Subject: New wood stove for our dealers

We sell heating to owners of older houses, and we need a freestanding wood stove with a window in its door. It must heat most of a house through the winter. We expect to sell 2,000 a year at a middle price.

With the door shut, everything including handles must fit in 900 mm of width, 900 mm of depth and 1 m of height. Two people with a stair truck must get it in, so 200 kg at most. It must screw to the floor. The wall behind may be 250 mm away and must stay within 65 K of room temperature.

It connects straight up to 6 inch stove pipe, whose lower end is 152 mm outside and is held by three screws. The chimney draws about 12 Pa. Pipe and kettle together put 500 N on top.

Customers burn 400 mm logs. We want 12 kW at full fire, and 6 kW for six hours on one load. The stove goes through a smoke emission test before sale. Nobody wants a costly part that wears out every few years, nor more than one air control. That control must stay where it is set and need no more than 25 N.

The view of the fire should be at least 350 by 200 mm, and the glass should stay clear. The door must open 120 degrees or more and shut with one hand at 60 N or less. Its handle must survive a 150 N push. Embers that fall out at the door must be caught. Whatever burns away inside must be replaceable through the door.

Dealers will add two kits later. The blower needs a 250 by 80 mm opening low at the rear, with screws at 270 by 60 mm. The ash drawer needs an 85 mm hole in the fire floor, which must be tight until then.

## Design

**How much wood, how much air**

I start with the night load. Six hours at 6 kW is 36 kWh. Dry wood holds about 4.1 kWh/kg, and I assume 70 percent efficiency and 250 kg per cubic metre of stacked logs. That asks for 12.5 kg, or 50 litres.

A shallow firebox that takes 400 mm logs only crossways, 300 mm deep and filled 250 mm high, holds 30 litres and lasts under four hours. So I make the chamber deeper. It is 580 mm between the side bricks, with about 424 mm from the log retainers to the rear. Logs can lie either way. Laid front to back they fill 0.58 x 0.40 x 0.25 m = 58 litres, or 14.5 kg, which gives 42 kWh and nearly seven hours.

Full fire burns 12 / 0.7 / 4.1 = 4.2 kg/h. At 4 m3 of air per kg that is 4.7 l/s. A draught of 12 Pa drives air through an opening at about 0.6 x 4.5 = 2.7 m/s, so 17 cm2 is the bare minimum. The air passes several openings in series and the fire needs excess air, so I provide about twice that: 23 cm2 of primary port and 15 cm2 for secondary air.

**Burning the smoke**

A catalyst would clean the smoke, but it is the costly wear part the customer refuses, and its bypass would be a second control. I burn the smoke with preheated air instead. Air enters a duct under the floor, climbs a riser at the back, runs along both sides and leaves through four stainless tubes under a vermiculite baffle. The tubes have 124 holes of 4 mm, 15.6 cm2 in all. This path never shuts. The gas must go forward round the baffle's front edge before it reaches the flue.

A 598 mm tube grows about 6 mm at 600 degrees above cold. Its left end is therefore locked by a key and slot, and its right end slides.

Primary air comes through the floor port into a duct behind the sill, climbs two corner ducts and enters a duct over the door opening. A wall slanted at 55 degrees sends it forward and down the pane. A small housing at the sill blows a 6 mm jet into the coals.

The one control is a plate that swings 35 degrees under the floor port. A spring of about 8.9 N/mm, compressed 10.2 mm, presses it up with 90 N, so friction holds any setting. A 22 mm hole in the plate keeps the coals fed when it is shut.

**The body and its weight**

Bolted cast plates would need many large patterns, and every joint would be a possible leak. I weld the firebox from mild steel: front and sides in one 5 mm U, with a 5 mm floor and back. The top is 8 mm, because it is the hottest plate and carries the pipe. Making the other plates 8 mm too would add about 34 kg to a stove of some 170 kg and break the 200 kg limit.

For the top, I take only two strips 50 mm wide, one on each side of the flue hole, over the 545 mm span. With 500 N in the middle they see 500 x 545 / 4 / 1,067 = 64 MPa, and the real plate spreads the load much further. At 350 degrees mild steel still yields at about 120 MPa. The flue collar has a 153 mm bore, and the pipe stands on a 6 mm ledge inside it.

Four legs would carry the stove, but they would leave the ducts and a later ash drawer in view. A sheet pedestal on a flared base hides both and takes two floor screws. Its back stays partly open for air. Its front has a removable cover.

A 1 mm shield stands 55 mm behind the back plate. Room air rises between them, and a deflector turns it forward over the top. The blower opening is a knockout in a shallow box on the shield. The ash hole is a knockout too, closed by a cover bedded in stove cement and clamped with one nut. A shelf 622 mm wide and 158 mm deep catches embers.

**A door that one hand squeezes shut**

The door needs a rope groove, a glass seat, hinge lugs and a stop for the handle. Built from bar, that is a lot of welding on a frame that must stay flat, so at this volume I cast it in grey iron. The pane is 4 mm glass-ceramic wrapped in tape, with 2 mm of room all round, because iron and glass grow differently.

The 16 mm rope is squeezed to 13 mm. A plain hook would leave that work to the user's push, so the latch climbs a ramp. A 35 degree lead gathers the door and an 18 degree ramp squeezes the rope. The latch then rests on a level land, where the rope cannot turn it back. An M8 screw in the latch sets the squeeze.

A 150 N push at the end of the handle rod, 197 mm from its axis, gives 29.5 N m. Across the 12 mm rod that is 2.5 kN on each of the latch pin's two sections, or 4.9 kN against its rated 8.8 kN in double shear.

**Making 2,000 a year**

Plates, ducts and trim are laser cut and bent. Inside radii are 1.25 thicknesses, and the floor, the sill duct and the duct over the door have 0.3 mm of fit-up at each end. Riser, corner ducts, pilot housing and log sockets are sawn from box tube. The door is sand cast with 2 degrees of draft on its walls, then drilled in a jig. The handle rod and hinge pins are bent from bright bar, and bushes are turned. The coil handles are wound so that their necks grip the rods.

I buy firebricks, baffle, insulation, pane, tape, rope, screws, nuts, washers, the weld stud and the latch pin.

**Order of assembly**

Floor and strike are welded into the shell, then the front ducts, the side channels, the back with its riser, and the top with its collar. Intake duct, hinge pins and stand follow. The body is leak tested and painted. Ash cover, damper, pedestal cover, shelf and shield go on next. Insulation, bricks, the rear tube, the baffle, the other three tubes and the log retainers then go in through the door opening, in that order. The finished door is hung last, and the coil handles are twisted on.

**Against the brief**

- Size with handles: met, about 770 wide, 805 deep and 908 high.
- Mass: met, about 170 kg, of which 25 kg is loose brick.
- Floor screws: met, two 9 mm holes in the base.
- Pipe: met, 153 mm bore for the 152 mm pipe, three screw holes.
- 500 N on top: met, under 64 MPa against about 120 hot.
- 400 mm logs: met, through an opening of 483 by 249 mm. The log retainers behind it rise 110 mm above its lower edge, so logs laid crossways go in over them.
- 12 kW, and 6 kW for six hours: to be tested. About 19 of the 38 cm2 of air openings never shut, so the low setting is the doubtful one: at 2.7 m/s they pass 5.1 l/s, and 6 kW needs 2.3. The losses in series must be worked out before release, and the jets or the damper's 22 mm hole made smaller if those losses are too low.
- Smoke, clear glass and wall temperature: to be tested.
- No costly short-lived part: no catalyst; tube and baffle life to be tested.
- One air control: met. Its force is about 10 N by estimate, to be tested.
- View of the fire: met, 422 by about 245 mm.
- Door opening: met, 209 degrees. Only the body stops it there.
- Shutting force: to be tested. For a rope pull of 300 N I estimate 45 N at a friction of 0.3, but just over 60 N at 0.4. A stiff new rope or a dry strike would miss the target until the latch screw is backed off.
- 150 N on the handle: to be tested. The latch pin holds by the sum above, and the hinge pins reach an estimated 275 MPa against a yield of 355 cold. Their heat must be measured, and the pins made thicker if the hot yield is too low.
- Embers: met by the shelf.
- Burnt parts replaced through the door: met for bricks, boards, log retainers and tubes. The ducts and the pilot housing are welded in, and their life is to be tested. Any that burns away must become a loose piece.
- Blower: met, a 250 by 80 mm knockout with screws at 270 by 60 mm.
- Ash drawer: met for the 85 mm hole. Its cover goes on after the leak test, so tightness isn't shown and needs a second one.
- Middle price: not costed.

I accept some weak spots. The hinge side has no adjustment, so a bedded rope there must be renewed. The latch pin sits in a blind hole and must be drilled out to change the handle. The trim's tapping screws bite in thin sheet.

design.py (build123d, millimetres) builds the pieces and their assembly, and ends with product, the parts list, where each made piece names the folder of its shop programs. Its other words: bodies: what moves as one, the first standing still; joins: how the copies of a body hold; joints: a tree, each at 0 in the pose drawn; after: joints that move first; holds_by: the pair that keeps a setting, or hand, or load; lifts_off: kept on by its weight, or free to be pulled out; stops: copies that meet at the end of a range; order: each copy with the way it comes from, and how far; show: about six seconds of the product at work; in_place: wound, tied or threaded where it sits; carries: the load of its use; yearly: how many are made in a year; spec: the ratings, loads, sizes and flows of such a product; turn: leaves its place by turning. Part 1 of 2:

FILE: design.py
"""Steel wood stove on a pedestal. x to the right, y back from the front plate's face, z up from the ground."""
from itertools import pairwise
from math import cos, radians, sin, tan

from build123d import *


INCH = 25.4
T_TOP, T_BODY = 8, 5
T_DUCT, T_STAND, T_TRIM = 3, 2, 1
BEND_RATIO = 1.25  # inside radius of every bend, in thicknesses
M5, M5_CLEAR, M6, M6_CLEAR, M8 = 5, 5.5, 6, 6.6, 8
TAPPING, TAPPING_PILOT, TAPPING_CLEAR = 4.8, 3.6, 5.5
DRILL_POINT = 0.3  # of a 118 degree drill, in diameters

# Body
BODY_W, BODY_D, BODY_Z, BODY_H = 654, 568, 334, 505
BODY_TOP = BODY_Z + BODY_H
WALL_X = BODY_W / 2 - T_BODY
FIT = 0.3  # at each end of what goes in between two walls; the weld fills it
BACK_Y, FLOOR_Z = 550, 345  # inner faces
UNDER_Z = FLOOR_Z - T_BODY
REAR_NOTCH = 12
SKIRT_W, SKIRT_Z = 444, 320  # carries the shelf
OPENING_W, OPENING_H, OPENING_Z = 483, 275, 430
LATCH_NOTCH_W, LATCH_NOTCH_H = 7, 90
TOP_W, TOP_FRONT, TOP_BACK, LIP_CORNER = 714, -48, 581, 8
LIP_Y, LIP_ANGLE = -5, 17
FLUE_Y, FLUE_HOLE = 406, 141  # the ledge round the hole seats the pipe
COLLAR_BORE, COLLAR_H, T_COLLAR = 153, 50, 2.5  # takes 6 inch stove pipe
COLLAR_HOLE, COLLAR_HOLE_Z, COLLAR_HOLES = 4, 43, (90, 210, 330)
COLLAR_TAB_W, COLLAR_TAB_H, COLLAR_PLAY = 10, 6, 0.25  # a tab under each hole stands in a notch of the ledge, and centres the collar
SMOKE_Y, SMOKE_LEG, SMOKE_H = 235, 100, 77
ASH_Y, ASH_HOLE, ASH_BRIDGE, STUD_HOLE = 190, 85, 3, 10  # a knockout in the floor, for an ash drawer's plug
ASH_DISC, T_ASH_COVER, STUD_L = 110, 2, 16  # cover and clamp close its cuts

# Primary air
SILL_D, SILL_H, SILL_SLOPE = 46, 80, 20  # inside the duct
WASH_Z, WASH_H, WASH_SLOPE = 681, 106, 55  # inside the duct
POST_X, POST_W, POST_D = 295, 50, 40  # corner ducts
POST_PORT_W, PORT_WEB, SILL_PORT_L, WASH_PORT_L = 40, 4, 34, 56  # their ports, measured up the slopes
PORT_W, PORT_D = 68, 36
PILOT_W, PILOT_D, PILOT_H = 50, 30, 55
FEED_D, FEED_Z, PILOT_JET_D, PILOT_JET_Z = 12, 18, 6, 48
PILOT_Y = T_BODY + SILL_D + T_DUCT

# Secondary air
RISER_W, RISER_D, RISER_PORT_W, RISER_PORT_D = 80, 35, 70, 25
RISER_Y = BACK_Y - RISER_D
INTAKE_W, INTAKE_H, INTAKE_L = 90, 35, 250
CHANNEL_Z, REAR_H = 641, 76
SIDE_X, SIDE_Y, SIDE_H = 288, 155, 89
SIDE_PORT_Z, SIDE_PORT_H, SIDE_PORT_D = 14, 58, 31
TUBE_D, TUBE_WALL, TUBE_L = 25, 1.5, 598
TUBE_HOLE, TILT_HOLE = 25.5, 27  # the wider holes on the right let a burnt-out tube tilt free
TUBE_COUNT, TUBE_Y, TUBE_Z, TUBE_PITCH, TUBE_SLOPE = 4, 183, 697, 95, 2
JETS, JET_D, JET_PITCH = 31, 4, 18
KEY_W, KEY_H, LOCK_W, LOCK_OFFSET, LOCK_TURN = 3, 3, 5, 6, 30  # bayonet
LOCK_X = -SIDE_X - T_DUCT / 2
TUBE_LINE = Pos(0, TUBE_Y, TUBE_Z) * Rot(-TUBE_SLOPE, 0, 0)
TUBES = [(TUBE_LINE * Pos(0, k * TUBE_PITCH, 0)).position for k in range(TUBE_COUNT)]

# Lining
BRICK_L, BRICK_T, BRICK_JOINT = 9 * INCH, 1.25 * INCH, 0.5
BRICK_W, NARROW_W, STRIP_W, SHORT_L = 4.5 * INCH, 4 * INCH, 2 * INCH, 7.5 * INCH
TAB_L, TAB_H, TAB_Z = 90, 104, 612  # each tab reaches past the strips and 13 over two upright bricks
TAB_X, TAB_YS = 155, (216, 416)  # at the joints of the uprights
LOG_X, LOG_D, LOG_H, T_LOG = 180, 34, 195, 10  # log retainers
SOCKET_W, SOCKET_D, SOCKET_H, SOCKET_WALL = 15, 40, 58, 2  # their sockets wedge the front floor bricks against the side bricks
BAFFLE_W, BAFFLE_D, BAFFLE_T, BAFFLE_LEAD = 285, 352, 32, 23  # each half; lead: in front of the first tube
BAFFLE_STOP = 20  # an ear on each channel cap
BOARD_W, BOARD_D, BOARD_T, BOARD_Y, BOARD_Z = 319, 420, 12, 128, 826  # each half of the top insulation
BOARD_SLIDE, BOARD_PLAY = 40, 4  # pulled so far forward, a half drops past its ledge and lugs
LEDGE_W, LEDGE_L = 30, 600
BOARD_LUG_W, BOARD_LUG_L, WALL_LUG_Y, SMOKE_LUG_AT = 25, 50, 180, 45  # on the side walls and along the smoke deflector's legs

# Stand
STAND_Y = 283.5
BASE_W, BASE_D, BASE_H, BASE_FLARE = 610, 615, 35, 60
PEDESTAL_W, PEDESTAL_D, PEDESTAL_GAP = 546, 480, 314
PEDESTAL_Y = STAND_Y - PEDESTAL_D / 2
TONGUE_W, TONGUE_H, TONGUE_PITCH = 28, 22, 202  # tabs that stand in the base
SLOT_L, SLOT_W = TONGUE_W + 0.5, 3.2
ANCHOR_D, ANCHOR_PITCH, ANCHOR_Y = 9, 240, 200  # floor screws
COVER_W, COVER_H = 354, 268
COVER_SCREW_X, COVER_SCREW_Z = 167, 258
SHELF_W, SHELF_D, SHELF_Z, SHELF_LIP, SHELF_RISE, SHELF_CORNER = 622, 158, 352, 22, 35, 20
SHELF_BOLTS, SHELF_BOLT_Z = (-203, -76, 76, 203), 330

# Rear shield
SHIELD_W, SHIELD_Y, SHIELD_FLANGE = 582, 611, 45
SHIELD_SCREWS, SHIELD_SCREW_Y, SHIELD_SCREW_PITCH = 4, 578, 153
BRACKET_L, BRACKET_FOOT, BRACKET_LEG = 485, 22, 35
DEFLECTOR_Z, DEFLECTOR_KNEE, DEFLECTOR_TOP, DEFLECTOR_REACH = 814, 852, 908, 46
DEFLECTOR_SCREWS, DEFLECTOR_SCREW_Z, DEFLECTOR_SCREW_PITCH = 4, 826, 161
BOX_W, BOX_H, BOX_D, BOX_FLANGE = 390, 139, 25, 20  # takes the optional blower
BOX_SCREWS, BOX_WINDOW, KNOCKOUT, BLOWER_SCREWS = (412, 100), (360, 110), (250, 80), (270, 60)  # width, height

# Door; its origin is the middle of the window, in the plane of the front plate
DOOR_W, DOOR_H, DOOR_Z, DOOR_R = 530, 383, 584, 10
DOOR_FRONT, DOOR_BACK, DRAFT = -26, -3, 2
PARTING = DOOR_FRONT + DOOR_R
WINDOW_W, WINDOW_H, WINDOW_R, WINDOW_BEVEL = 422, 299, 3, 8
LAND_Y, GROOVE_Y, RIM, CAST_R = -7, -13, 5, 2
ROPE_W, ROPE_D, ROPE_CORNER = 15, 16, 32  # 5/8 inch rope in its groove
PANE_T, PANE_LAP, TAPE_T, TAPE_SQUEEZED = 4, 6, 3, 2  # the tape takes up the error of the cast seat
PANE_ROOM = 2  # all round the taped pane
PANE_Y, SEAT_Y = LAND_Y - TAPE_SQUEEZED - PANE_T / 2, LAND_Y - 2 * TAPE_SQUEEZED - PANE_T
RETAINER_L, RETAINER_W, RETAINER_Z, T_RETAINER = 420, 20, 161, 1.5
SIDE_RETAINER_W, EAR_W, EAR_L = 11, 18, 28
PANE_SCREWS, PANE_SCREW_PITCH, PANE_SCREW_Z, PANE_THREAD = 3, 170, 166, 11
SIDE_SCREW_X, SIDE_SCREW_PITCH = 230, 160
PANE_HOLES = [*GridLocations(PANE_SCREW_PITCH, 2 * PANE_SCREW_Z, PANE_SCREWS, 2), *GridLocations(2 * SIDE_SCREW_X, SIDE_SCREW_PITCH, 2, 2)]
HINGE_X, HINGE_Y, HINGE_PITCH, DOOR_SWING = -285, -23, 310, 209
LUG_D, LUG_H, LUG_HOLE = 24, 26, 10.5
LUG_BACK_R = 4  # the lug's back is flatter than its front, to leave the sand
PIN_D, PIN_FOOT_X, PIN_FOOT, PIN_LEG, PIN_CRANK, PIN_R = 10, -290, 24, 28, 60, 15  # stout enough for a hand on the open door
WASHER_D, WASHER_BORE, WASHER_H, WASHER_SINK = 14, 10.1, 6, 1  # set down on the crank of its pin and welded there: the door's shoulder

# Latch
HANDLE_X, HANDLE_Z, HANDLE_DROOP = 233, 620, 30
ROD_D, ROD_HOLE, ROD_KNEE, ROD_BEND, ROD_R = 12, 12.3, -42, 60, 20
RING_D, RING_H, BUSH_BORE = 24, 3, 12.1  # the latch pulls this collar onto the door, which closes the rod's hole
STRIKE_W, STRIKE_H, STRIKE_TOE, HORN_W, HORN_H = 12, 12, 2, 10, 25
LEAD, RAMP, RAMP_RISE = 35, 18, 3.5  # the lead gathers the door from 9 mm out, the flatter ramp squeezes the rope
CREST_Z, CREST_R = -4, 14  # where the ramp runs into the level land, from the rod
STRIKE_X = OPENING_W / 2 + LATCH_NOTCH_W + STRIKE_W / 2
T_LATCH, LATCH_HUB, LATCH_BACK, TAIL_L, TAIL_SIDE = 12, 8, 14, 32, 15  # the latch's outline, from the rod
TONGUE_REACH, TONGUE_R, TONGUE_DROOP = 22, 7, 20
LIFT = 90 + TONGUE_DROOP  # stands the tongue upright
LATCH_SCREW_L, LATCH_SCREW_OUT, POINT_R = 30, 7, 6  # its round point rides the ramp; screwed in by up to 3, it takes up a bedded rope
LATCH_PIN_D, LATCH_PIN_L, LATCH_PIN_DEPTH = 4, 26, 27  # driven flush from the latch's back, in line with the tongue
LATCH_FACE = T_BODY + STRIKE_H + LATCH_SCREW_OUT
LATCH_Y = LATCH_FACE + T_LATCH / 2
ROD_END = LATCH_FACE + T_LATCH + 3
PIN_TILT = 90 + TONGUE_DROOP - HANDLE_DROOP  # of its hole in the rod
BOSS_DOWN, BOSS_D, BOSS_H = 28, 16, 37  # under the rod; it stops the lifted handle
ROD_PLAY = 2  # endwise, for the as-cast thickness of the door; the shut latch takes it up
SLEEVE_D, SLEEVE_L = 16, LATCH_FACE - LAND_Y - ROD_PLAY

# Coil handles, in rod diameters
COIL_WIRE = 0.25
COIL_DEPTH = 6.5  # the rod reaches into the tip and carries it
COIL_GRIP, NECK_TURNS, NECK_PRELOAD = 0.08, 3, 3  # mm as drawn, and degrees a half turn on top: the free neck is 0.3 under its rod
COIL_RADII = (0.625, 0.625, 0.625, 0.625, 0.75, 0.95, 1.15, 1.35, 1.5, 1.6, 1.7, 1.7, 1.6, 1.45, 1.25, 1, 0.75, 0.5)  # at each turn
OPEN_TURNS, OPEN_PITCH, CLOSE_PITCH = range(3, 13), 0.48, 0.28  # neck and tip are wound close
DOOR_COIL_AT, AIR_COIL_AT = 149, 116

# Damper; its origin is the pivot, on the floor's underside
PIVOT_X, PIVOT_Y, DAMPER_SWING = 83, 30, 35
DAMPER_L, DAMPER_BACK, DAMPER_SIDE, DAMPER_FLANGE = 124, 35, 48, 34
BLEED_D = 22  # keeps the coals and the air wash fed at the lowest setting
AIR_ROD_D, AIR_ROD_DROP = 10, 27
AIR_ROD_L = DAMPER_BACK + AIR_COIL_AT + COIL_DEPTH * AIR_ROD_D
BUSH_D, BUSH_HOLE, PIVOT_HOLE = 10, 5.3, 10.5
PIVOT_SCREW_L, THRUST_T, CAP_WASHER_T, LOCK_WASHER_T = 30, 2, 1, 1.2
BUSH_L = PIVOT_SCREW_L - T_BODY - CAP_WASHER_T - LOCK_WASHER_T  # the screw clamps it, and ends flush with the floor
SPRING_D, SPRING_WIRE, SPRING_COILS, SPRING_FREE = 15, 1.8, 4.5, 26
SPRING_L = BUSH_L - T_BODY - THRUST_T

SIDES = (-1, 1)
UP = (Align.CENTER, Align.CENTER, Align.MIN)
DOWN = (Align.CENTER, Align.CENTER, Align.MAX)
CORNER = (Align.MIN, Align.MIN)
STANDING = (Align.CENTER, Align.MIN)


def slope(angle):
    return tan(radians(angle))


def slanted(z, angle):
    """A plane at height z that rises toward the back."""
    return Plane(Pos(0, 0, z) * Rot(angle, 0, 0))


def outer_r(t):
    return (BEND_RATIO + 1) * t


def bent(t, *corners):
    """The section of a bent sheet: one face runs through the corners, and the metal lies to its left."""
    near = [Vector(corner) for corner in corners]
    lefts = [Vector(0, 0, 1).cross(b - a).normalized() for a, b in pairwise(near)]
    far = [p + (a + b) * t / (1 + a.dot(b)) for p, a, b in zip(near, lefts[:1] + lefts, lefts + lefts[-1:])]
    with BuildSketch() as section:
        Polygon(*near, *reversed(far), align=None)
        for p, q, (a, b) in zip(near[1:], far[1:], pairwise(lefts)):
            outside, inside = (p, q) if a.cross(b).Z > 0 else (q, p)
            fillet(section.vertices().sort_by_distance(outside)[0], outer_r(t))
            fillet(section.vertices().sort_by_distance(inside)[0], BEND_RATIO * t)
    return section.sketch


def channel(t, width, depth):
    """A bent U: its back on the x axis, its legs toward +y."""
    return bent(t, (-width / 2, depth), (-width / 2, 0), (width / 2, 0), (width / 2, depth))


def short_edges(part, t):
    """The edges that run through a sheet's thickness."""
    return part.edges().filter_by(GeomType.LINE).filter_by(lambda e: abs(e.length - t) < 0.001)


def plate(width, length, t, corner=0):
    with BuildPart() as piece:
        Box(width, length, t, align=UP)
        if corner:
            fillet(piece.edges().filter_by(Axis.Z), corner)
    return piece.part


def ring(outside, bore, height, edge=0):
    with BuildPart() as piece:
        Cylinder(outside / 2, height, align=UP)
        if edge:
            chamfer(piece.edges().group_by(Axis.Z)[-1], edge)
        Hole(bore / 2)
    return piece.part


def box_tube(width, depth, length, wall=T_DUCT):
    with BuildPart() as tube:
        with BuildSketch():
            RectangleRounded(width, depth, 2 * wall)
            RectangleRounded(width - 2 * wall, depth - 2 * wall, wall, mode=Mode.SUBTRACT)
        extrude(amount=length)
    return tube.part


def rod(d, *corners, radius=0):
    """Round bar along a bent line, with both ends chamfered."""
    with BuildPart() as piece:
        with BuildLine() as path:
            FilletPolyline(*corners, radius=radius) if radius else Line(*corners)
        with BuildSketch(Plane(corners[0], z_dir=Vector(corners[1]) - Vector(corners[0]))):
            Circle(d / 2)
        sweep(path=path.wire())
        chamfer([face.edge() for face in piece.faces().filter_by(GeomType.PLANE)], 0.5)
    return piece.part


# ---- Body

def make_shell():
    """Front and sides in one piece."""
    with BuildPart() as shell:
        extrude(channel(T_BODY, BODY_W, BODY_D), BODY_H)
        Box(SKIRT_W, T_BODY, BODY_Z - SKIRT_Z, align=(Align.CENTER, Align.MIN, Align.MAX))
        with BuildSketch(Plane.XZ.shift_origin((0, 0, -BODY_Z))):
            with Locations((0, OPENING_Z)):
                RectangleRounded(OPENING_W, OPENING_H, T_BODY, align=STANDING)
            with Locations((OPENING_W / 2, HANDLE_Z)):
                RectangleRounded(2 * LATCH_NOTCH_W, LATCH_NOTCH_H, 2)
            with Locations([(x, SHELF_BOLT_Z) for x in SHELF_BOLTS]):
                Circle(M5 / 2)
        extrude(amount=-T_BODY, mode=Mode.SUBTRACT)
        with BuildSketch(Plane.YZ):
            with Locations((BODY_D, 0), (BODY_D, BODY_H)):
                RectangleRounded(2 * (BODY_D - BACK_Y - T_BODY), 2 * REAR_NOTCH, 3)
        extrude(amount=BODY_W, both=True, mode=Mode.SUBTRACT)
    return shell.part


def make_floor():
    with BuildPart() as floor:
        with BuildSketch() as outline:
            with Locations((0, T_BODY)):
                Rectangle(2 * (WALL_X - FIT), BACK_Y - T_BODY, align=STANDING)
            fillet(outline.vertices().group_by(Axis.Y)[0], BEND_RATIO * T_BODY)
            with Locations((0, PIVOT_Y)):
                RectangleRounded(PORT_W, PORT_D, T_BODY, mode=Mode.SUBTRACT)  # primary air
            with Locations((0, BACK_Y)):
                RectangleRounded(RISER_PORT_W, 2 * RISER_PORT_D, T_BODY, mode=Mode.SUBTRACT)  # secondary air
            with Locations((0, ASH_Y)):
                Circle(ASH_HOLE / 2, mode=Mode.SUBTRACT)
                Circle(ASH_HOLE / 2 - T_BODY)
                Rectangle(ASH_DISC, ASH_BRIDGE)
                Circle(STUD_HOLE / 2, mode=Mode.SUBTRACT)
            with Locations((PIVOT_X, PIVOT_Y)):
                Circle(M5 / 2, mode=Mode.SUBTRACT)
        extrude(amount=T_BODY)
    return floor.part


def make_back():
    with BuildPart() as back:
        with BuildSketch():
            Rectangle(2 * WALL_X, BODY_H, align=STANDING)  # the free ends of the sides are clamped onto it
            with Locations((0, UNDER_Z - INTAKE_H - BODY_Z)):
                Rectangle(INTAKE_W, INTAKE_H, align=STANDING)  # closes the intake duct
        extrude(amount=T_BODY)
    return back.part


def make_top():
    drop = (LIP_Y - TOP_FRONT) * slope(LIP_ANGLE)
    with BuildPart() as top:
        with BuildSketch(Plane.YZ):
            add(bent(T_TOP, (TOP_BACK, T_TOP), (LIP_Y, T_TOP), (TOP_FRONT, T_TOP - drop)))
        extrude(amount=TOP_W / 2, both=True)
        fillet(short_edges(top, T_TOP).group_by(Axis.Y)[0], LIP_CORNER)
        fillet(short_edges(top, T_TOP).group_by(Axis.Y)[-1], 3)
        with BuildSketch(), Locations((0, FLUE_Y)):
            Circle(FLUE_HOLE / 2)
            for angle in COLLAR_HOLES:
                Rectangle(COLLAR_BORE / 2 + T_COLLAR + COLLAR_PLAY, COLLAR_TAB_W + 2 * COLLAR_PLAY, angle, align=(Align.MIN, Align.CENTER))
        extrude(amount=T_TOP, mode=Mode.SUBTRACT)
    return top.part


def make_flue_collar():
    with BuildPart() as collar:
        with BuildSketch():
            for angle in COLLAR_HOLES:
                Rectangle(COLLAR_BORE, COLLAR_TAB_W, angle, align=(Align.MIN, Align.CENTER))
            Circle(COLLAR_BORE / 2 + T_COLLAR, mode=Mode.INTERSECT)
        extrude(amount=-COLLAR_TAB_H)
        Cylinder(COLLAR_BORE / 2 + T_COLLAR, COLLAR_H, align=UP)
        Hole(COLLAR_BORE / 2)
        with Locations([Pos(0, 0, COLLAR_HOLE_Z) * Rot(0, 0, a) * Rot(0, 90, 0) for a in COLLAR_HOLES]):
            Cylinder(COLLAR_HOLE / 2, COLLAR_BORE, align=UP, mode=Mode.SUBTRACT)
    return collar.part


def make_smoke_deflector():
    with BuildPart() as deflector:
        extrude(bent(T_BODY, (-SMOKE_LEG, SMOKE_LEG), (0, 0), (SMOKE_LEG, SMOKE_LEG)), -SMOKE_H)
    return deflector.part


def make_ash_cover():
    with BuildPart() as cover:
        Cylinder(ASH_DISC / 2, T_ASH_COVER, align=UP)
    return cover.part


def make_ash_clamp():
    return ring(ASH_DISC, M6_CLEAR, T_DUCT)


# ---- Primary air; sill and air wash have their origins on the inner face of the front

def make_sill():
    with BuildPart() as sill:
        with BuildSketch(Plane.YZ):
            add(bent(T_DUCT, (0, SILL_H), (SILL_D, SILL_H - SILL_D * slope(SILL_SLOPE)), (SILL_D, 0)))
        extrude(amount=WALL_X - FIT, both=True)
        fillet(short_edges(sill, T_DUCT).group_by(Axis.Y)[0], 7)  # clears the shell's bends
        with BuildSketch(slanted(SILL_H, -SILL_SLOPE)):
            with Locations((-POST_X, PORT_WEB), (POST_X, PORT_WEB)):
                RectangleRounded(POST_PORT_W, SILL_PORT_L, T_DUCT, align=STANDING)
        extrude(amount=T_DUCT, mode=Mode.SUBTRACT)
        with Locations(Plane.XZ.offset(-SILL_D) * Pos(0, FEED_Z)):
            Hole(FEED_D / 2)
    return sill.part


def make_air_wash():
    with BuildPart() as wash:
        with BuildSketch(Plane.YZ):
            add(bent(T_DUCT, (0, WASH_H), (SILL_D, WASH_H), (SILL_D, SILL_D * slope(WASH_SLOPE)), (0, 0)))
        extrude(amount=WALL_X - FIT, both=True)
        ends = short_edges(wash, T_DUCT).group_by(Axis.Z)
        fillet(ends[0], 11)  # clears the shell's bends
        fillet(ends[-1], BEND_RATIO * T_BODY)
        with BuildSketch(slanted(0, WASH_SLOPE)):
            with Locations((-POST_X, PORT_WEB), (POST_X, PORT_WEB)):
                RectangleRounded(POST_PORT_W, WASH_PORT_L, T_DUCT, align=STANDING)
        extrude(amount=-T_DUCT, mode=Mode.SUBTRACT)
    return wash.part


POST_FOOT = FLOOR_Z + SILL_H + T_DUCT / cos(radians(SILL_SLOPE)) - POST_D / 2 * slope(SILL_SLOPE)
POST_L = WASH_Z - T_DUCT / cos(radians(WASH_SLOPE)) + POST_D / 2 * slope(WASH_SLOPE) - POST_FOOT


def make_corner_duct():
    """Bevelled to the sill below and the air wash above."""
    with BuildPart() as duct:
        with Locations((0, 0, -POST_D)):
            add(box_tube(POST_W, POST_D, POST_L + 2 * POST_D))
        split(bisect_by=slanted(0, -SILL_SLOPE), keep=Keep.TOP)
        split(bisect_by=slanted(POST_L, WASH_SLOPE), keep=Keep.BOTTOM)
    return duct.part


def make_pilot_housing():
    with BuildPart() as housing:
        add(box_tube(PILOT_W, PILOT_D, PILOT_H))
        with Locations(Plane.XZ * Pos(0, FEED_Z)):
            Cylinder(FEED_D / 2, PILOT_D, align=UP, mode=Mode.SUBTRACT)
        with Locations(Plane.XZ * Pos(0, PILOT_JET_Z)):
            Cylinder(PILOT_JET_D / 2, PILOT_D, align=DOWN, mode=Mode.SUBTRACT)
    return housing.part


def make_pilot_cap():
    return plate(PILOT_W, PILOT_D, T_DUCT, 2 * T_DUCT)


# ---- Secondary air; the walls of the body close the channels

def make_intake_duct():
    with BuildPart() as duct:
        with BuildSketch(Plane.XZ):
            add(channel(T_STAND, INTAKE_W, INTAKE_H))
        extrude(amount=INTAKE_L)
    return duct.part

def make_riser():
    return box_tube(RISER_W, RISER_D, CHANNEL_Z - FLOOR_Z)


def make_rear_channel():
    with BuildPart() as rear:
        with BuildSketch(Plane.YZ):
            with Locations(Location((0, REAR_H / 2), -90)):
                add(channel(T_DUCT, REAR_H, RISER_D))
        extrude(amount=SIDE_X, both=True)  # the sides are drawn in onto its ends
        with BuildSketch():
            with Locations((0, RISER_D)):
                RectangleRounded(RISER_PORT_W, 2 * RISER_PORT_D, T_DUCT)  # over the riser
        extrude(amount=T_DUCT, mode=Mode.SUBTRACT)
    return rear.part


def side_channel(side):
    """side is -1 on the left, where each tube hole has a key. The origin is the front lower corner of its back."""
    length, bore = BACK_Y - SIDE_Y, TUBE_HOLE if side < 0 else TILT_HOLE
    with BuildPart() as duct:
        with BuildSketch(Plane.XZ):
            with Locations(Location((0, SIDE_H / 2), -90 * side)):
                add(channel(T_DUCT, SIDE_H, WALL_X - SIDE_X))
        extrude(amount=-length)
        with BuildSketch(Plane.YZ):
            with Locations([(tube.Y - SIDE_Y, tube.Z - CHANNEL_Z + (bore - TUBE_HOLE) / 2) for tube in TUBES]):
                Circle(bore / 2)
                if side < 0:
                    with Locations((-TUBE_HOLE / 2, 0)):
                        Rectangle(2 * KEY_H, KEY_W, mode=Mode.SUBTRACT)
            with Locations((length, SIDE_PORT_Z)):
                RectangleRounded(2 * SIDE_PORT_D, SIDE_PORT_H, T_DUCT, align=STANDING)  # from the rear channel
        extrude(amount=T_DUCT, both=True, mode=Mode.SUBTRACT)
    return duct.part


def make_left_channel():
    return side_channel(-1)


def make_right_channel():
    return side_channel(1)


def make_channel_cap():
    """Its ear keeps the baffle from sliding forward."""
    with BuildPart() as cap:
        with BuildSketch():
            Rectangle(WALL_X - SIDE_X, SIDE_H, align=CORNER)
            with Locations((0, SIDE_H - BAFFLE_STOP)):
                RectangleRounded(2 * BAFFLE_STOP, BAFFLE_STOP, T_DUCT, align=STANDING)
        extrude(amount=T_DUCT / 2, both=True)
    return cap.part


def make_air_tube():
    """Along x, with its jets and its bayonet slot on top."""
    with BuildPart() as tube:
        with BuildSketch(Plane.YZ):
            Circle(TUBE_D / 2)
            Circle(TUBE_D / 2 - TUBE_WALL, mode=Mode.SUBTRACT)
        extrude(amount=TUBE_L / 2, both=True)
        with BuildSketch():
            with GridLocations(JET_PITCH, 0, JETS, 1):
                Circle(JET_D / 2)
            with Locations((-TUBE_L / 2, LOCK_OFFSET)):
                SlotCenterToCenter(TUBE_L + 2 * LOCK_X, LOCK_W)
            with Locations((LOCK_X, LOCK_OFFSET / 2)):
                SlotCenterToCenter(LOCK_OFFSET, LOCK_W, rotation=90)
        extrude(amount=TUBE_D, mode=Mode.SUBTRACT)
    return tube.part


# ---- Lining

def make_brick_tab():
    return plate(TAB_L, TAB_H, T_DUCT, 6)


def make_ledge():
    return plate(LEDGE_L, LEDGE_W, T_DUCT)


def make_board_lug():
    return plate(BOARD_LUG_L, BOARD_LUG_W, T_DUCT)


def make_log_socket():
    return box_tube(SOCKET_W, SOCKET_D, SOCKET_H, SOCKET_WALL)


def make_log_retainer():
    """Stands edge-on to the logs, and lifts out of its socket."""
    with BuildPart() as retainer:
        with BuildSketch(Plane.YZ) as outline:
            Rectangle(LOG_D, LOG_H, align=STANDING)
            fillet(outline.vertices().group_by(Axis.Y)[-1], 16)
        extrude(amount=T_LOG / 2, both=True)
    return retainer.part


def brick(width, length):
    with BuildPart() as block:
        Box(width, length, BRICK_T)
        chamfer(block.edges(), 1)
    return block.part


def make_baffle():
    return plate(BAFFLE_W, BAFFLE_D, BAFFLE_T)


def make_insulation():
    """The right half, at its x and y in the stove. Its notch and its cut-out leave room to pull it off ledge and lugs."""
    with BuildPart() as board:
        with BuildSketch():
            with Locations((1, BOARD_Y)):
                Rectangle(BOARD_W, BOARD_D, align=CORNER)
            with Locations((0, FLUE_Y)):
                Circle(COLLAR_BORE / 2, mode=Mode.SUBTRACT)
            with Locations((0, SMOKE_Y - 6)):
                reach = SMOKE_LEG + 14
                Polygon((0, 0), (reach, reach), (reach, reach + BOARD_SLIDE), (0, reach + BOARD_SLIDE), align=None, mode=Mode.SUBTRACT)
            with Locations((WALL_X, WALL_LUG_Y + BOARD_SLIDE)):
                RectangleRounded(2 * (BOARD_LUG_L + BOARD_PLAY), BOARD_LUG_W + 2 * BOARD_PLAY, BOARD_PLAY, mode=Mode.SUBTRACT)
        extrude(amount=BOARD_T / 2, both=True)
    return board.part


# ---- Stand and shelf

def make_base():
    foot = BASE_D / 2 - T_DUCT * sin(radians(BASE_FLARE))
    under = BASE_H - T_DUCT
    knee = foot - under / slope(BASE_FLARE)
    with BuildPart() as base:
        with BuildSketch(Plane.YZ):
            add(bent(T_DUCT, (-foot, 0), (-knee, under), (knee, under), (foot, 0)))
        extrude(amount=BASE_W / 2, both=True)
        fillet(short_edges(base, T_DUCT).group_by(Axis.Z)[0], 3)
        with BuildSketch(Plane.XY.offset(BASE_H)):
            with GridLocations(PEDESTAL_W - T_STAND, TONGUE_PITCH, 2, 2):
                Rectangle(SLOT_W, SLOT_L)
            with Locations((0, -PEDESTAL_D / 2 - T_TRIM - 0.2)), GridLocations(TONGUE_PITCH, 0, 2, 1):
                Rectangle(SLOT_L, SLOT_W, align=STANDING)  # the cover tilts into these
            with Locations((0, ANCHOR_Y)), GridLocations(ANCHOR_PITCH, 0, 2, 1):
                Circle(ANCHOR_D / 2)
        extrude(amount=-T_DUCT, mode=Mode.SUBTRACT)
    return base.part


def make_pedestal_half():
    # The right half. One piece bent all round would strike the brake's ram
    x, y = PEDESTAL_W / 2, PEDESTAL_D / 2
    with BuildPart() as half:
        extrude(bent(T_STAND, (PEDESTAL_GAP / 2, -y), (x, -y), (x, y), (PEDESTAL_GAP / 2, y)), UNDER_Z - BASE_H)
        with BuildSketch(Plane.YZ.offset(x)):
            with GridLocations(TONGUE_PITCH, 0, 2, 1):
                RectangleRounded(TONGUE_W, 2 * TONGUE_H, 8)
        extrude(amount=-T_STAND)
        with Locations(Plane.XZ * Pos(COVER_SCREW_X, COVER_SCREW_Z)):
            Hole(TAPPING_PILOT / 2)
    return half.part


def make_pedestal_cover():
    with BuildPart() as cover:
        with BuildSketch():
            Rectangle(COVER_W, COVER_H, align=STANDING)
            with GridLocations(TONGUE_PITCH, 0, 2, 1):
                RectangleRounded(TONGUE_W, 2 * TONGUE_H, 8)
            with Locations((-COVER_SCREW_X, COVER_SCREW_Z), (COVER_SCREW_X, COVER_SCREW_Z)):
                Circle(TAPPING_CLEAR / 2, mode=Mode.SUBTRACT)
        extrude(amount=T_TRIM)
    return cover.part


def make_ash_shelf():
    """The origin is the middle of its top face's rear edge."""
    tip, knee = (-SHELF_D + T_DUCT * sin(radians(SHELF_RISE)), SHELF_LIP * slope(SHELF_RISE)), (-SHELF_D + SHELF_LIP, 0)
    with BuildPart() as shelf:
        with BuildSketch(Plane.YZ):
            add(bent(T_DUCT, (0, 0), knee, tip))
        extrude(amount=SHELF_W / 2, both=True)
        fillet(short_edges(shelf, T_DUCT).group_by(Axis.Y)[0], SHELF_CORNER)
        Box(SKIRT_W + 2 * T_DUCT, 2 * (outer_r(T_DUCT) + 2), 2 * T_DUCT, mode=Mode.SUBTRACT)  # bend reliefs
        with BuildSketch(Plane.YZ):
            add(bent(T_DUCT, (0, SKIRT_Z - SHELF_Z), (0, 0), (-SHELF_LIP, 0)))
        extrude(amount=SKIRT_W / 2, both=True)
        with Locations([Plane.XZ * Pos(x, SHELF_BOLT_Z - SHELF_Z) for x in SHELF_BOLTS]):
            Hole(M5_CLEAR / 2)
    return shelf.part


# ---- Rear shield; the origins are on the shield's outer face, the bracket's on the outside of the body's back

def make_shield_bracket():
    with BuildPart() as bracket:
        with BuildSketch():
            add(bent(T_STAND, (-BRACKET_FOOT, 0), (0, 0), (0, BRACKET_LEG)))
        extrude(amount=BRACKET_L / 2, both=True)
        with Locations(Plane.YZ * Pos(SHIELD_SCREW_Y - BACK_Y - T_BODY, 0)), GridLocations(0, SHIELD_SCREW_PITCH, 1, SHIELD_SCREWS):
            Hole(TAPPING_PILOT / 2)
    return bracket.part


def make_rear_shield():
    with BuildPart() as shield:
        extrude(channel(T_TRIM, SHIELD_W, SHIELD_FLANGE).rotate(Axis.Z, 180), BODY_H)
        with Locations(Plane.YZ * Pos(SHIELD_SCREW_Y - SHIELD_Y, BRACKET_L / 2)), GridLocations(0, SHIELD_SCREW_PITCH, 1, SHIELD_SCREWS):
            Hole(TAPPING_CLEAR / 2)
        with BuildSketch(Plane.XZ):
            with Locations((0, DEFLECTOR_SCREW_Z - BODY_Z)), GridLocations(DEFLECTOR_SCREW_PITCH, 0, DEFLECTOR_SCREWS, 1):
                Circle(TAPPING_PILOT / 2)
            with Locations((0, BOX_H / 2)):
                RectangleRounded(*BOX_WINDOW, 5)
                with GridLocations(*BOX_SCREWS, 2, 2):
                    Circle(TAPPING_PILOT / 2)
        extrude(amount=T_TRIM, mode=Mode.SUBTRACT)
    return shield.part


def make_heat_deflector():
    with BuildPart() as deflector:
        with BuildSketch(Plane.YZ):
            add(bent(T_TRIM, (T_TRIM, 0), (T_TRIM, DEFLECTOR_KNEE - DEFLECTOR_Z), (T_TRIM - DEFLECTOR_REACH, DEFLECTOR_TOP - DEFLECTOR_Z)))
        extrude(amount=SHIELD_W / 2, both=True)
        fillet(short_edges(deflector, T_TRIM).group_by(Axis.Z)[-1], 5)
        with Locations(Plane.XZ * Pos(0, DEFLECTOR_SCREW_Z - DEFLECTOR_Z)), GridLocations(DEFLECTOR_SCREW_PITCH, 0, DEFLECTOR_SCREWS, 1):
            Hole(TAPPING_CLEAR / 2)
    return deflector.part


def make_blower_box():
    x, z, r = BOX_W / 2, BOX_H / 2, outer_r(T_TRIM)
    with BuildPart() as box:
        with BuildSketch():
            add(bent(T_TRIM, (x + BOX_FLANGE, T_TRIM), (x, T_TRIM), (x, BOX_D), (-x, BOX_D), (-x, T_TRIM), (-x - BOX_FLANGE, T_TRIM)))
        extrude(amount=z - r - T_TRIM, both=True)
        with BuildSketch(Plane.YZ):
            add(bent(T_TRIM, (0, -z), (BOX_D, -z), (BOX_D, z), (0, z)))
        extrude(amount=x - r - T_TRIM, both=True)
        with BuildSketch(Plane.XZ):
            RectangleRounded(*KNOCKOUT, 5)
            offset(amount=-1.5, mode=Mode.SUBTRACT)
            with GridLocations(KNOCKOUT[0] / 2, 0, 2, 1):
                Rectangle(2, BOX_H, mode=Mode.SUBTRACT)  # four bridges hold the knockout
            with GridLocations(*BLOWER_SCREWS, 2, 2):
                Circle(TAPPING_PILOT / 2)
            with GridLocations(*BOX_SCREWS, 2, 2):
                Circle(TAPPING_CLEAR / 2)
        extrude(amount=-BOX_D, mode=Mode.SUBTRACT)
    return box.part


# ---- Door

def door_plane(y):
    """Upright, facing the front, at depth y."""
    return Plane.XZ.offset(-y)


def make_lug():
    """The origin is the middle of its bore."""
    r, edge, parting = LUG_D / 2, -DOOR_W / 2 - HINGE_X, PARTING - HINGE_Y
    flank = r + parting * slope(DRAFT)
    with BuildPart() as lug:
        with BuildSketch() as outline:
            with BuildLine():
                nose = CenterArc((0, 0), r, 180 + DRAFT, 135 - DRAFT)
                Polyline(nose @ 1, nose @ 1 + (nose % 1) * (edge + 1), (edge + 3, r), (-flank + (r - parting) * slope(DRAFT), r), (-flank, parting), nose @ 0)
            make_face()
            fillet(outline.vertices().group_by(Axis.Y)[-1].sort_by(Axis.X)[0], LUG_BACK_R)
        extrude(amount=LUG_H / 2, both=True)
        with BuildSketch(Plane.YZ):  # draft on its upper and lower faces
            h = LUG_H / 2 - LUG_D * slope(1)
            Polygon((parting, LUG_H / 2), (parting - LUG_D, h), (parting - LUG_D, -h), (parting, -LUG_H / 2), (parting + LUG_D, -h), (parting + LUG_D, h), align=None)
        extrude(amount=2 * LUG_D, both=True, mode=Mode.INTERSECT)
    return lug.part


def make_door_casting():
    groove_w, groove_h = DOOR_W - 2 * RIM, DOOR_H - 2 * RIM
    rebate = 2 * (PANE_LAP + TAPE_T + PANE_ROOM)
    with BuildPart() as door:
        with Locations((0, DOOR_FRONT)):
            Box(DOOR_W, 3 * DOOR_R, DOOR_H, align=(Align.CENTER, Align.MIN, Align.CENTER))
        fillet(door.edges(), DOOR_R)
        split(bisect_by=door_plane(PARTING), keep=Keep.TOP)
        with BuildSketch(door_plane(PARTING)):
            RectangleRounded(DOOR_W, DOOR_H, DOOR_R)
        extrude(amount=PARTING - DOOR_BACK, taper=DRAFT)
        for depth in (DOOR_R, -DOOR_R):
            with BuildSketch(door_plane(PARTING)):
                RectangleRounded(WINDOW_W, WINDOW_H, WINDOW_R)
            extrude(amount=depth, taper=-DRAFT, mode=Mode.SUBTRACT)
        chamfer(door.faces().sort_by(Axis.Y)[0].inner_wires()[0].edges(), WINDOW_BEVEL)
        with BuildSketch(door_plane(GROOVE_Y)):  # rope groove, between the rim and the land
            RectangleRounded(groove_w, groove_h, ROPE_CORNER)
        extrude(amount=GROOVE_Y, taper=-DRAFT, mode=Mode.SUBTRACT)
        with BuildSketch(door_plane(GROOVE_Y)):
            RectangleRounded(groove_w - 2 * ROPE_W, groove_h - 2 * ROPE_W, ROPE_CORNER - ROPE_W)
        extrude(amount=GROOVE_Y - LAND_Y, taper=DRAFT)
        with BuildSketch(door_plane(SEAT_Y)):
            RectangleRounded(WINDOW_W + rebate, WINDOW_H + rebate, WINDOW_R)
        extrude(amount=SEAT_Y, taper=-DRAFT, mode=Mode.SUBTRACT)
        floors = door.faces().filter_by(Axis.Y)
        fillet(floors.filter_by_position(Axis.Y, GROOVE_Y - 0.1, GROOVE_Y + 0.1).edges(), CAST_R)
        fillet(floors.filter_by_position(Axis.Y, SEAT_Y - 0.1, SEAT_Y + 0.1)[0].outer_wire().edges(), CAST_R)
        with Locations([(HINGE_X, HINGE_Y, side * HINGE_PITCH / 2) for side in SIDES]):
            add(make_lug())
        fillet(door.edges().filter_by_position(Axis.X, -DOOR_W / 2 - 1, -DOOR_W / 2 + 1).filter_by(lambda edge: edge.is_interior), CAST_R)
        with BuildSketch(door_plane(LAND_Y)):
            with Locations((HANDLE_X, HANDLE_Z - DOOR_Z - BOSS_DOWN)):
                Circle(BOSS_D / 2)
        extrude(amount=-BOSS_H, taper=DRAFT)
        foot, crest = door.edges(Select.LAST).filter_by(GeomType.CIRCLE).sort_by(Axis.Y)
        fillet([foot, crest], CAST_R)
    return door.part


def make_door():
    with BuildPart() as door:
        add(make_door_casting())
        with Locations((HINGE_X, HINGE_Y)):
            Hole(LUG_HOLE / 2)
        with Locations(Plane.XZ * Pos(HANDLE_X, HANDLE_Z - DOOR_Z)):
            Hole(ROD_HOLE / 2)
        with Locations(door_plane(LAND_Y)), Locations(PANE_HOLES):
            Cylinder(M5 / 2, PANE_THREAD, align=UP, mode=Mode.SUBTRACT)
    return door.part


def make_pane():
    with BuildPart() as pane:
        Box(WINDOW_W + 2 * PANE_LAP, PANE_T, WINDOW_H + 2 * PANE_LAP)
    return pane.part


def make_pane_tape():
    """Folded round the pane's edge, at its free thickness: the retainers squeeze it."""
    with BuildPart() as tape:
        Box(WINDOW_W + 2 * (PANE_LAP + TAPE_T), PANE_T + 2 * TAPE_T, WINDOW_H + 2 * (PANE_LAP + TAPE_T))
        fillet(tape.edges().filter_by(Axis.Y), WINDOW_R)
        Box(WINDOW_W, 3 * PANE_T, WINDOW_H, mode=Mode.SUBTRACT)
        add(make_pane(), mode=Mode.SUBTRACT)
    return tape.part


def make_rope():
    """At its free depth: the latch squeezes it against the front."""
    with BuildPart() as rope:
        with BuildSketch(Plane.XZ):
            RectangleRounded(DOOR_W - 2 * RIM, DOOR_H - 2 * RIM, ROPE_CORNER)
            offset(amount=-ROPE_W, mode=Mode.SUBTRACT)
        extrude(amount=-ROPE_D)
        rims = rope.edges().group_by(Axis.Y)
        fillet(rims[0] + rims[-1], 6)
    return rope.part


def make_glass_retainer():
    with BuildPart() as retainer:
        add(plate(RETAINER_L, RETAINER_W, T_RETAINER, 3))
        with Locations((0, PANE_SCREW_Z - RETAINER_Z)), GridLocations(PANE_SCREW_PITCH, 0, PANE_SCREWS, 1):
            Hole(M5_CLEAR / 2)
    return retainer.part


def make_side_retainer():
    """The right one, with the door's origin; the handle passes between its two ears."""
    with BuildPart() as retainer:
        with BuildSketch():
            with Locations((WINDOW_W / 2, 0)):
                RectangleRounded(SIDE_RETAINER_W, WINDOW_H, 3, align=(Align.MIN, Align.CENTER))
                with GridLocations(0, SIDE_SCREW_PITCH, 1, 2):
                    RectangleRounded(EAR_L, EAR_W, 3, align=(Align.MIN, Align.CENTER))
        extrude(amount=T_RETAINER)
        with Locations((SIDE_SCREW_X, 0)), GridLocations(0, SIDE_SCREW_PITCH, 1, 2):
            Hole(M5_CLEAR / 2)
    return retainer.part


PIN_SET = Vector(PIN_FOOT_X - HINGE_X, -PIN_D / 2 - HINGE_Y)  # from the upright leg to the foot that is welded on


def hinge_pin_line():
    """The origin is where the upright leg leaves the crank."""
    knee = -PIN_R * slope(PIN_CRANK / 2)
    heel = knee - PIN_SET.length / slope(PIN_CRANK)
    return [(0, 0, PIN_LEG), (0, 0, knee), (PIN_SET.X, PIN_SET.Y, heel), (PIN_SET.X, PIN_SET.Y, heel + knee - PIN_FOOT)]


def make_hinge_pin():
    return rod(PIN_D, *hinge_pin_line(), radius=PIN_R)


def make_hinge_washer():
    return ring(WASHER_D, WASHER_BORE, WASHER_H, 0.5)


ARM = Vector(sin(radians(ROD_BEND)), -cos(radians(ROD_BEND)))
LATCH_PIN = Pos(-LATCH_BACK, 0) * Rot(0, 90, 0)  # the mouth of its hole in the latch


def handle_rod_line():
    """The origin is the knee."""
    return [(0, ROD_END - ROD_KNEE, 0), (0, 0, 0), tuple(ARM * (DOOR_COIL_AT + COIL_DEPTH * ROD_D))]


def make_handle_rod():
    with BuildPart() as handle:
        add(rod(ROD_D, *handle_rod_line(), radius=ROD_R))
        with Locations(Pos(0, LATCH_Y - ROD_KNEE) * Rot(0, PIN_TILT, 0)):
            Cylinder(LATCH_PIN_D / 2, 2 * ROD_D, mode=Mode.SUBTRACT)
    return handle.part


def make_handle_collar():
    return ring(RING_D, BUSH_BORE, RING_H, 0.5)


def make_latch_sleeve():
    """Between door and latch; keeps the rod from sliding out."""
    return ring(SLEEVE_D, BUSH_BORE, SLEEVE_L, 0.5)

def make_latch():
    """The origin is the middle of its bore. Shut, the tongue meets the strike's horn; lifted, the tail meets the door's boss."""
    boss_r = BOSS_D / 2 - (LATCH_FACE - LAND_Y) * slope(DRAFT)
    with BuildPart() as latch:
        with BuildSketch() as outline:
            Polygon((-LATCH_BACK, -LATCH_HUB), (LATCH_HUB, -LATCH_HUB), (TAIL_SIDE, -TONGUE_R), (TONGUE_REACH, -TONGUE_R), (TONGUE_REACH, TONGUE_R),
                    (TAIL_SIDE, TONGUE_R), (TONGUE_R, TAIL_SIDE), (-TAIL_L, TAIL_SIDE), (-TAIL_L, boss_r), (-LATCH_BACK, boss_r), align=None)
            fillet(outline.vertices().filter_by_position(Axis.X, -TAIL_L, 0), 2)
            with Locations((TONGUE_REACH, 0)):
                Circle(TONGUE_R)
        extrude(amount=T_LATCH / 2, both=True)
        Hole(BUSH_BORE / 2)
        with Locations((TONGUE_REACH, 0)):
            Hole(M8 / 2)
        with Locations(LATCH_PIN):
            Cylinder(LATCH_PIN_D / 2, LATCH_PIN_DEPTH, align=UP, mode=Mode.SUBTRACT)
            with Locations((0, 0, LATCH_PIN_DEPTH)):
                Cone(LATCH_PIN_D / 2, 0, DRILL_POINT * LATCH_PIN_D, align=UP, mode=Mode.SUBTRACT)
    return latch.part


def make_strike():
    """Its profile, with x up the front from the level of the rod. The shut latch lies on the level land, where the rope can't turn it back."""
    horn = -TONGUE_REACH * sin(radians(TONGUE_DROOP)) - TONGUE_R
    crest, knee = (CREST_Z, STRIKE_H), (CREST_Z + RAMP_RISE / slope(RAMP), STRIKE_H - RAMP_RISE)
    toe = knee[0] + (knee[1] - STRIKE_TOE) / slope(LEAD)
    with BuildPart() as strike:
        with BuildSketch() as outline:
            Polygon((toe, 0), (toe, STRIKE_TOE), knee, crest, (horn, STRIKE_H), (horn, HORN_H), (horn - HORN_W, HORN_H), (horn - HORN_W, 0), align=None)
            for corner, radius in ((knee, CREST_R), (crest, CREST_R), ((horn, STRIKE_H), 3)):
                fillet(outline.vertices().sort_by_distance(corner)[0], radius)
        extrude(amount=STRIKE_W / 2, both=True)
    return strike.part


def coil_turns(d):
    """Radius and pitch of each half turn of the coil handle for a rod of diameter d."""
    return [(round(d * (a + (b - a) * part) - COIL_GRIP / 2, 2), round(d * (OPEN_PITCH if k in OPEN_TURNS else CLOSE_PITCH), 2))
            for k, (a, b) in enumerate(pairwise(COIL_RADII)) for part in (0.25, 0.75)]


def coil_handle(d):
    """Egg-shaped, along z; its neck grips the rod."""
    start, points = Vector(coil_turns(d)[0][0], 0), []
    for k, (radius, pitch) in enumerate(coil_turns(d)):
        way = radius * (-1) ** k
        points += [start + (way * (cos(radians(a)) - 1), way * sin(radians(a)), pitch * a / 360) for a in range(0, 180, 20)]
        start += (-2 * way, 0, pitch / 2)
    with BuildPart() as coil:
        with BuildLine():
            wire = Spline(*points, start)
        with BuildSketch(Plane(wire @ 0, z_dir=wire % 0)):
            Circle(d * COIL_WIRE / 2)
        sweep(is_frenet=True)
    return coil.part


def make_door_coil():
    return coil_handle(ROD_D)


def make_air_coil():
    return coil_handle(AIR_ROD_D)


# ---- Damper

def make_damper_plate():
    """Its long front edge meets the skirt when shut, the front edge of its flange when open."""
    shut, neck = T_BODY - PIVOT_Y, DAMPER_SIDE - outer_r(T_BODY) - T_BODY
    heel = (shut + DAMPER_SIDE * sin(radians(DAMPER_SWING))) / cos(radians(DAMPER_SWING))
    with BuildPart() as damper:
        with BuildSketch() as outline:
            Polygon((-DAMPER_L, shut), (0, shut), (neck, heel), (neck, DAMPER_BACK), (-DAMPER_L, DAMPER_BACK), align=None)
            fillet(outline.vertices().group_by(Axis.X)[0], 5)
            with Locations((-PIVOT_X, 0)):
                Circle(BLEED_D / 2, mode=Mode.SUBTRACT)
        extrude(amount=-T_BODY)
        with BuildSketch(door_plane(DAMPER_BACK)):
            add(bent(T_BODY, (DAMPER_SIDE, -DAMPER_FLANGE), (DAMPER_SIDE, 0), (0, 0)))
        extrude(amount=DAMPER_BACK - heel)
        Hole(PIVOT_HOLE / 2)
    return damper.part


def make_damper_rod():
    return rod(AIR_ROD_D, (0, 0, 0), (0, -AIR_ROD_L, 0))


def make_pivot_bush():
    return ring(BUSH_D, BUSH_HOLE, BUSH_L, 0.5)


def make_damper_spring():
    return ring(SPRING_D, SPRING_D - 2 * SPRING_WIRE, SPRING_L)


# ---- Standard parts

def screw(d, length, head_d, head_h, key=0, point=0.6):
    """A round head with a hexagon socket of size key, or else a cross recess."""
    with BuildPart() as piece:
        Cylinder(head_d / 2, head_h, align=UP)
        fillet(piece.edges().group_by(Axis.Z)[-1], 0.6 * head_h)
        with BuildSketch(Plane.XY.offset(head_h)):
            if key:
                RegularPolygon(key / 2, 6, major_radius=False)
            else:
                Rectangle(d, d / 5)
                Rectangle(d / 5, d)
        extrude(amount=-0.6 * head_h, mode=Mode.SUBTRACT)
        Cylinder(d / 2, length, align=DOWN)
        chamfer(piece.edges().group_by(Axis.Z)[0], point)
    return piece.part


def hexagon(flats, height):
    with BuildPart() as piece:
        with BuildSketch():
            RegularPolygon(flats / 2, 6, major_radius=False)
        extrude(amount=height)
    return piece.part


def make_shelf_bolt():
    with BuildPart() as bolt:
        add(hexagon(8, 3.5))
        Cylinder(M5 / 2, 8, align=DOWN)
    return bolt.part


def nut(d, flats, height):
    with BuildPart() as piece:
        add(hexagon(flats, height))
        Hole(d / 2)
    return piece.part


def make_latch_screw():
    """A set screw; the origin is its round point."""
    with BuildPart() as piece:
        Sphere(POINT_R, align=UP)
        with Locations((0, 0, POINT_R)):
            Cylinder(POINT_R, LATCH_SCREW_L, align=UP)
        Cylinder(M8 / 2, LATCH_SCREW_L, align=UP, mode=Mode.INTERSECT)
        with BuildSketch(Plane.XY.offset(LATCH_SCREW_L)):
            RegularPolygon(2, 6, major_radius=False)
        extrude(amount=-5, mode=Mode.SUBTRACT)
    return piece.part


def make_weld_stud():
    with BuildPart() as stud:
        Cylinder(7.5 / 2, 1, align=UP)
        Cylinder(M6 / 2, STUD_L, align=UP)
    return stud.part


def make_lock_washer():
    with BuildPart() as washer:
        add(ring(9.2, 5.1, LOCK_WASHER_T))
        with Locations(Location((4, 0, LOCK_WASHER_T / 2), (30, 0, 0))):
            Box(4, 0.3, 4, mode=Mode.SUBTRACT)
    return washer.part


def make_latch_pin():
    """The ridges beside its three grooves, 4.25 across, are pressed back by the hole."""
    with BuildPart() as pin:
        Cylinder(LATCH_PIN_D / 2, LATCH_PIN_L, align=UP)
        chamfer(pin.edges().filter_by(GeomType.CIRCLE), 0.6)
        with PolarLocations(LATCH_PIN_D / 2, 3):
            Box(0.5, 0.5, LATCH_PIN_L, rotation=(0, 0, 45), align=UP, mode=Mode.SUBTRACT)
    return pin.part


# ---- Places

FLIP = Rot(180, 0, 0)
FRONTWARD, BACKWARD = Rot(90, 0, 0), Rot(-90, 0, 0)  # turn a piece's z toward -y and +y
DOOR = Pos(0, 0, DOOR_Z)
KNEE = Pos(HANDLE_X, ROD_KNEE, HANDLE_Z) * Rot(0, HANDLE_DROOP, 0)
LATCH = Pos(HANDLE_X, LATCH_Y, HANDLE_Z) * Rot(0, TONGUE_DROOP, 0) * FRONTWARD
LATCH_SCREW = LATCH * Pos(TONGUE_REACH, 0, T_LATCH / 2 + LATCH_SCREW_OUT) * FLIP
PIVOT = Pos(PIVOT_X, PIVOT_Y, UNDER_Z)
AIR_ROD = PIVOT * Pos(DAMPER_SIDE + AIR_ROD_D / 2, 0, -AIR_ROD_DROP)
WASHER_Z = [DOOR_Z + (side * HINGE_PITCH - LUG_H) / 2 - WASHER_H for side in SIDES]
BRACKET_Z = BODY_Z + BRACKET_L / 2


def lining():
    """The bricks in the order of laying: kind, place, and the moves that free each. The uprights slide in behind their tabs."""
    floor_z, wall_z, top_z = FLOOR_Z + BRICK_T / 2, FLOOR_Z + BRICK_L / 2, FLOOR_Z + BRICK_L + STRIP_W / 2
    front_y, rear_y, wall_x = RISER_Y - 1.5 * BRICK_L - BRICK_JOINT, BACK_Y - BRICK_T / 2, WALL_X - BRICK_T / 2
    end_y, start_x = BACK_Y - BRICK_T, RISER_W / 2 + BRICK_JOINT
    entry_x, entry_y = TAB_X + (TAB_L + BRICK_W) / 2 + 1, TAB_YS[0] - (TAB_L + BRICK_W) / 2 - 1
    rear_xs = [start_x + k * BRICK_W for k in (0.5, 1.5)]
    side_ys = [("Narrow brick", end_y - NARROW_W / 2)] + [("Brick", end_y - NARROW_W - k * BRICK_W) for k in (0.5, 1.5, 2.5)]
    up, down, forward, bricks = (0, 0, 70), (0, 0, -70), (0, -45, 0), []
    for s in SIDES:
        inward = (-45 * s, 0, 0)
        bricks += [("Strip brick", Pos(s * (start_x + BRICK_L / 2), rear_y, top_z) * FRONTWARD * Rot(0, 0, 90), [down, forward])]
        bricks += [("Brick", Pos(s * x, rear_y, wall_z) * FRONTWARD, [(s * (entry_x - x), 0, 0), forward, inward]) for x in rear_xs]
        bricks += [("Strip brick", Pos(s * (start_x + 2 * BRICK_W + STRIP_W / 2), rear_y, wall_z) * FRONTWARD, [forward, inward])]
        bricks += [("Strip brick", Pos(s * wall_x, end_y - k * BRICK_L, top_z) * Rot(0, 90, 0), [down, inward]) for k in (0.5, 1.5)]
        bricks += [(kind, Pos(s * wall_x, y, wall_z) * Rot(0, 90, 90), [(0, entry_y - y, 0), inward, up]) for kind, y in side_ys]
    bricks += [("Short brick", Pos(0, front_y + (BRICK_L - SHORT_L) / 2, floor_z + T_ASH_COVER), [up])]
    bricks += [("Brick", Pos(s * (BRICK_W + BRICK_JOINT), front_y, floor_z), [up]) for s in SIDES]
    bricks += [("Narrow brick", Pos(s * (LOG_X + (SOCKET_W + NARROW_W) / 2 + BRICK_JOINT), front_y, floor_z), [up]) for s in SIDES]
    return bricks + [("Brick", Pos(k * BRICK_W, front_y + BRICK_L, floor_z), [up]) for k in range(-2, 3)]


def laid(kind):
    return [at for name, at, _ in lining() if name == kind]


if __name__ == "__main__":
    tube, duct, tab, lug, half = make_air_tube(), make_corner_duct(), make_brick_tab(), make_board_lug(), make_pedestal_half()
    tapping, pane_screw = screw(TAPPING, 13, 9.1, 4, point=1.9), screw(M5, 8, 9.5, 2.75, key=3)
    assembly = Compound(children=[
        Pos(0, 0, BODY_Z) * make_shell(),  # Shell-1
        Pos(0, 0, UNDER_Z) * make_floor(),  # Floor-1
        Pos(0, BACK_Y + T_BODY, BODY_Z) * FRONTWARD * make_back(),  # Back-1
        Pos(0, 0, BODY_TOP) * make_top(),  # Top-1
        Pos(0, FLUE_Y, BODY_TOP + T_TOP) * make_flue_collar(),  # Flue collar-1
        Pos(0, SMOKE_Y, BODY_TOP) * make_smoke_deflector(),  # Smoke deflector-1
        Pos(0, T_BODY, FLOOR_Z) * make_sill(),  # Sill-1
        Pos(0, T_BODY, WASH_Z) * make_air_wash(),  # Air wash-1
        *[Pos(s * POST_X, T_BODY + POST_D / 2, POST_FOOT) * duct for s in SIDES],  # Corner duct
        Pos(0, PILOT_Y + PILOT_D / 2, FLOOR_Z) * make_pilot_housing(),  # Pilot housing-1
